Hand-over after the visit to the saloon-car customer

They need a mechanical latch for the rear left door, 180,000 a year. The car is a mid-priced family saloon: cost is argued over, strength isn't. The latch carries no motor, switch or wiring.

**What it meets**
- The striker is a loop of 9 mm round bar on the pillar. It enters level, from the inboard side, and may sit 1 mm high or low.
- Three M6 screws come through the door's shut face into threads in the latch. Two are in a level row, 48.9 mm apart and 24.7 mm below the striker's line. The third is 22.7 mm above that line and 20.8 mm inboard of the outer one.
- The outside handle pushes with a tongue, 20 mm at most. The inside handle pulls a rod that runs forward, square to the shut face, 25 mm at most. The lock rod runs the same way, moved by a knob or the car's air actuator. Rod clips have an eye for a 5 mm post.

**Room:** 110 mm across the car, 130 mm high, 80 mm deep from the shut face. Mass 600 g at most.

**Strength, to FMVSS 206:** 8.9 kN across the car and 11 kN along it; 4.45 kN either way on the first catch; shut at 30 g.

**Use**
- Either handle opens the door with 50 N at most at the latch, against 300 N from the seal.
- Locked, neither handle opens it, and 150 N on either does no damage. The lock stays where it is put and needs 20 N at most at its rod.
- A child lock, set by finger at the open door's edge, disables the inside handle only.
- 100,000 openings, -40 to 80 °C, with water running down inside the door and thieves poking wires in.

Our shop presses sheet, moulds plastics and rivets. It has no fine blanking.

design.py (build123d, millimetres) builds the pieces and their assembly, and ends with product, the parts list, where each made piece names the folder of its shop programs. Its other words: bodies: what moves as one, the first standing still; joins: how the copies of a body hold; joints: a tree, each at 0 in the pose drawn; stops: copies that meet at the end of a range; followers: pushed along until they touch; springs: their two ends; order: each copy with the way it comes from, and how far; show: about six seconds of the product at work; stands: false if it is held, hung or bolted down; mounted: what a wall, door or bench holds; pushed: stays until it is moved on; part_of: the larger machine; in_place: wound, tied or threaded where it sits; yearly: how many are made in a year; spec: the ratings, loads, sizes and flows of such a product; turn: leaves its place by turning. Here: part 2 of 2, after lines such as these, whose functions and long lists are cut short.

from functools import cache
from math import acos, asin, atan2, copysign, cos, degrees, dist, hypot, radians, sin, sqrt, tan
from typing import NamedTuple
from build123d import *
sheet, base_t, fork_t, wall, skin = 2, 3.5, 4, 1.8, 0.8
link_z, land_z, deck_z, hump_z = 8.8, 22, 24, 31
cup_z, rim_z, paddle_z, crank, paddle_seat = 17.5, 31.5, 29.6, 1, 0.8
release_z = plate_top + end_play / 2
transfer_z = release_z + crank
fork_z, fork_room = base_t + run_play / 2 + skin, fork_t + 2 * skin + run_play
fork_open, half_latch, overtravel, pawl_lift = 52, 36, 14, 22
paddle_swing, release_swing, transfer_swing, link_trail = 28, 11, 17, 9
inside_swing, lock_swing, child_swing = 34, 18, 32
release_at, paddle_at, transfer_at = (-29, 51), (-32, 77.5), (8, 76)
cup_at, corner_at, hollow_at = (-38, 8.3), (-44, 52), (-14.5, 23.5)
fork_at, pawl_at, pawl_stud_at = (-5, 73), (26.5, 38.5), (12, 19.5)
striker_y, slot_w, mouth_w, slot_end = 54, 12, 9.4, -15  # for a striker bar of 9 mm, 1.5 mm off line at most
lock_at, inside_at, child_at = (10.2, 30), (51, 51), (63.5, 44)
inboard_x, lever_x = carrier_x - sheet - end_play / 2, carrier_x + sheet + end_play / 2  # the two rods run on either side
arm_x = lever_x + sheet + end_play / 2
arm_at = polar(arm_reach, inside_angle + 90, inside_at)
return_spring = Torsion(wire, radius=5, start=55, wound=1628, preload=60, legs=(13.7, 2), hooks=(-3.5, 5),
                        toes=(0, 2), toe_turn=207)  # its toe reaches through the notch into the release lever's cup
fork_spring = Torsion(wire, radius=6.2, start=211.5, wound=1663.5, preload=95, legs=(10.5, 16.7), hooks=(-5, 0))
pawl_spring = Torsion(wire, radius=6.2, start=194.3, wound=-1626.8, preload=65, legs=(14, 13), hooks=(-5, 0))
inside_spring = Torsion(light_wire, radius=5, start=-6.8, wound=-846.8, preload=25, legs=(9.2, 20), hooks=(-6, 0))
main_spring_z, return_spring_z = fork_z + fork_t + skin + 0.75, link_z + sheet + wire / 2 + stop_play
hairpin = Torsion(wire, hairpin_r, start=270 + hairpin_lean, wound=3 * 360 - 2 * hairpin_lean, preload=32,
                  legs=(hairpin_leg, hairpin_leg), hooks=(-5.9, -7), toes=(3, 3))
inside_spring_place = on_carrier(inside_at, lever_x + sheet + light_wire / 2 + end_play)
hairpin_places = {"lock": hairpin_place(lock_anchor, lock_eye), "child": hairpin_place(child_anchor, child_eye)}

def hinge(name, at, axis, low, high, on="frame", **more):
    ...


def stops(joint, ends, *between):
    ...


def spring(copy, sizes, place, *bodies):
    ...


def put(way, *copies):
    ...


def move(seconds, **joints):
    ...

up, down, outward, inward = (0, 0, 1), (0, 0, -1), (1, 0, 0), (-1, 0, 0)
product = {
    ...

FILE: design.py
    "joins": [
        *[[pin, plate, "stake"] for pin in ("Main pin-1", "Main pin-2", "Corner rivet-1", "Hollow rivet-1")
          for plate in ("Base plate-1", "Back plate-1")],
        *[[pin, "Back plate-1", "stake"] for pin in ("Lever rivet-1", "Paddle pivot-1", "Transfer pivot-1")],
        *[[pin, "Carrier-1", "stake"] for pin in ("Pivot rivet-1", "Pivot rivet-2", "Inside pivot-1")],
        ["Fork jacket-1", "Fork-1", "overmould"], ["Pawl jacket-1", "Pawl-1", "overmould"],
        ["Link stud-1", "Release lever-1", "stake"], ["Paddle stud-1", "Paddle lever-1", "stake"], ["Arm stud-1", "Inside lever-1", "stake"],
        ["Rod pin-1", "Lock lever-1", "stake"], ["Rod pin-2", "Inside lever-1", "stake"],
        *[[rubber, "Body-1", "press"] for rubber in ("Stop-1", "Stop-2", "Stop-3", "Buffer-1")],
        ["Shield-1", "Carrier-1", "stake"],  # at its peg; it also hangs on the carrier's tab
    ],

    "joints": [
        hinge("paddle", (*paddle_at, paddle_z), up, 0, paddle_swing),
        hinge("release", (*release_at, release_z), up, 0, release_swing),
        hinge("link", (*cup_at, link_z), up, -17, 0.5, on="release"),
        hinge("pawl", (*pawl_at, fork_z), up, 0, pawl_lift),
        hinge("fork", (*fork_at, fork_z), up, -overtravel, fork_open,
              after={"paddle": paddle_swing, "link": -link_trail}, holds_by=["Pawl-1", "Fork-1"]),
        hinge("inside", (lever_x, *inside_at), inward, 0, inside_swing),
        hinge("arm", (arm_x, *arm_at), outward, -1, 52, on="inside"),
        hinge("transfer", (*transfer_at, transfer_z), down, 0, transfer_swing),
        hinge("lock", (inboard_x, *lock_at), inward, 0, lock_swing, holds_by=["Hairpin spring-1", "Lock lever-1"]),
        hinge("child", (inboard_x, *child_at), outward, 0, child_swing, holds_by=["Hairpin spring-2", "Child lever-1"]),
    ],
    "followers": [
        {"joint": "arm", "between": ["Coupling arm-1", "Child lever-1"], "pushed": True},
        {"joint": "transfer", "between": ["Transfer lever-1", "Coupling arm-1"], "toward": -1},
        {"joint": "release", "between": ["Release lever-1", "Paddle stud-1", "Transfer lever-1"], "toward": -1},
        {"joint": "link", "between": ["Link-1", "Lock lever-1"], "toward": 1},
        {"joint": "pawl", "between": ["Pawl-1", "Fork-1", "Link-1"], "toward": -1},
    ],
    "stops": [
        *stops("paddle", (0, paddle_swing), "Paddle stud-1", "Back plate-1"),
        *stops("inside", (0, inside_swing), "Inside lever-1", "Carrier-1"),
        *stops("lock", (0, lock_swing), "Lock lever-1", "Carrier-1"),
        *stops("child", (0, child_swing), "Child lever-1", "Carrier-1"),
        *stops("fork", (fork_open,), "Fork jacket-1", "Stop-1"),
        *stops("fork", (-overtravel,), "Fork jacket-1", "Stop-2"),
        *stops("pawl", (0,), "Pawl-1", "Stop-3"),
        *stops("transfer", (0,), "Transfer lever-1", "Carrier-1"),
    ],
    "springs": [
        spring("Fork spring-1", fork_spring, Pos(*fork_at, main_spring_z), "fork", "frame"),
        spring("Pawl spring-1", pawl_spring, Pos(*pawl_at, main_spring_z), "pawl", "frame"),
        # The return spring presses the link on the lock lever's toe, and so turns the release lever, the paddle and the transfer lever back.
        spring("Return spring-1", return_spring, Pos(*cup_at, return_spring_z), "link", "release"),
        spring("Inside spring-1", inside_spring, inside_spring_place, "frame", "inside"),
        # A hairpin swings as a whole about its anchor; only the gap between its hooks changes
        *[spring(f"Hairpin spring-{n}", hairpin, place, "frame", body) for n, (body, place) in enumerate(hairpin_places.items(), 1)],
    ],
    "order": [
        *[{"group": name.lower(), "steps": [{"put": [f"{name}-1"]}, {"put": [f"{name} jacket-1"], "in_place": "poured"}]}
          for name in ("Fork", "Pawl")],  # each jacket is moulded on
        {"group": "inside", "steps": [{"put": ["Inside lever-1"]}, put(outward, "Coupling arm-1"), put(outward, "Arm stud-1", "Rod pin-2")]},
        {"group": "lock", "steps": [{"put": ["Lock lever-1"]}, put(inward, "Rod pin-1")]},
        {"group": "carrier", "steps": [
            {"put": ["Carrier-1"]}, put(inward, "@lock"), put(inward, "Child lever-1"),
            {"put": ["Hairpin spring-1", "Hairpin spring-2"], "in_place": "threaded"},  # toe first, while the levers are still free
            put(inward, "Pivot rivet-1", "Pivot rivet-2"),
            put(outward, "@inside"), put(outward, "Inside spring-1"), put(outward, "Inside pivot-1")]},
        {"group": "paddle", "steps": [{"put": ["Paddle lever-1"]}, put(down, "Paddle stud-1")]},
        {"group": "body", "steps": [{"put": ["Body-1"]}, put(down, "Stop-1", "Stop-2", "Stop-3"), put(up, "Buffer-1")]},
        {"put": ["Back plate-1"]}, put(down, "Main pin-1", "Main pin-2", "Corner rivet-1"), put(up, "Hollow rivet-1"),
        put(up, "Transfer lever-1"), put(up, "Transfer pivot-1"),
        {"put": ["@carrier"], "path": [[0, 2, 0], [0, 0, 60]]}, put(up, "Foot rivet-1", "Foot rivet-2"),
        put(up, "Release lever-1"), put(up, "Lever rivet-1"), put(up, "@paddle"), put(up, "Paddle pivot-1"),
        # Turned over, the work takes the body; link and return spring slide in through its window, and their stud pins them to the cup.
        put(down, "@body"), {"put": ["Link-1"], "path": [[-14, 0, 0], [0, -3.7, 0], [-55, 0, 0]]},
        {"put": ["Return spring-1"], "turn": {"at": (-24, 3.8, 0), "axis": up, "angle": 10.5},  # its toe is swung into the notch
         "path": [[-9, -1.5, 0], [-40, -25, 0]]}, put(down, "Link stud-1"),
        # The body lies open: the springs drop on their pins relaxed, and each hook is drawn round its plate.
        put(down, "Fork spring-1", "Pawl spring-1"), put(down, "@fork"), put(down, "@pawl"),
        put(down, "Base plate-1"),  # horn anvils back the pins' heads, through the transfer lever's notch and the carrier's arch
        {"put": ["Shield-1"], "turn": {"at": (lever_x, -6, 0), "axis": up, "angle": 6.5},  # hooked on the tab and swung home
         "path": [[0, -3.7, 0], [0, 0, 80]]},
    ],
    "show": [
        move(0.7, paddle=paddle_swing), move(0.4, fork=fork_open), move(0.5, paddle=0), move(0.8, fork=0),
        move(0.6, inside=inside_swing), move(0.4, inside=0),
        move(0.5, lock=lock_swing, child=child_swing), move(0.6, paddle=paddle_swing),
        move(0.5, paddle=0), move(0.4, lock=0), move(0.6, inside=inside_swing),
        move(0.4, inside=0), move(0.4, child=0),
    ],
    "spec": {
        "grams": 540, "use": "vehicle", "celsius": [-40, 80],
        "mates": [["Base plate-1", "M6"]],
        "work": [{"drive": "paddle", "by": "hand", "out": "pawl", "travel": 16, "newtons": 1000},
                 {"drive": "inside", "by": "hand", "out": "pawl", "travel": 20, "newtons": 1000}],
        "loads": [{"on": "Fork-1", "newtons": 8900, "way": outward, "at": (fork_at[0] + mouth_w / 2 + skin, striker_y, fork_z + fork_t / 2)},
                  *[{"joint": joint, "newtons": n} for joint, n in (("paddle", 150), ("inside", 150), ("lock", 100), ("child", 50))]],
    },
    "stands": False, "mounted": ["Base plate-1"], "part_of": "car door",
}
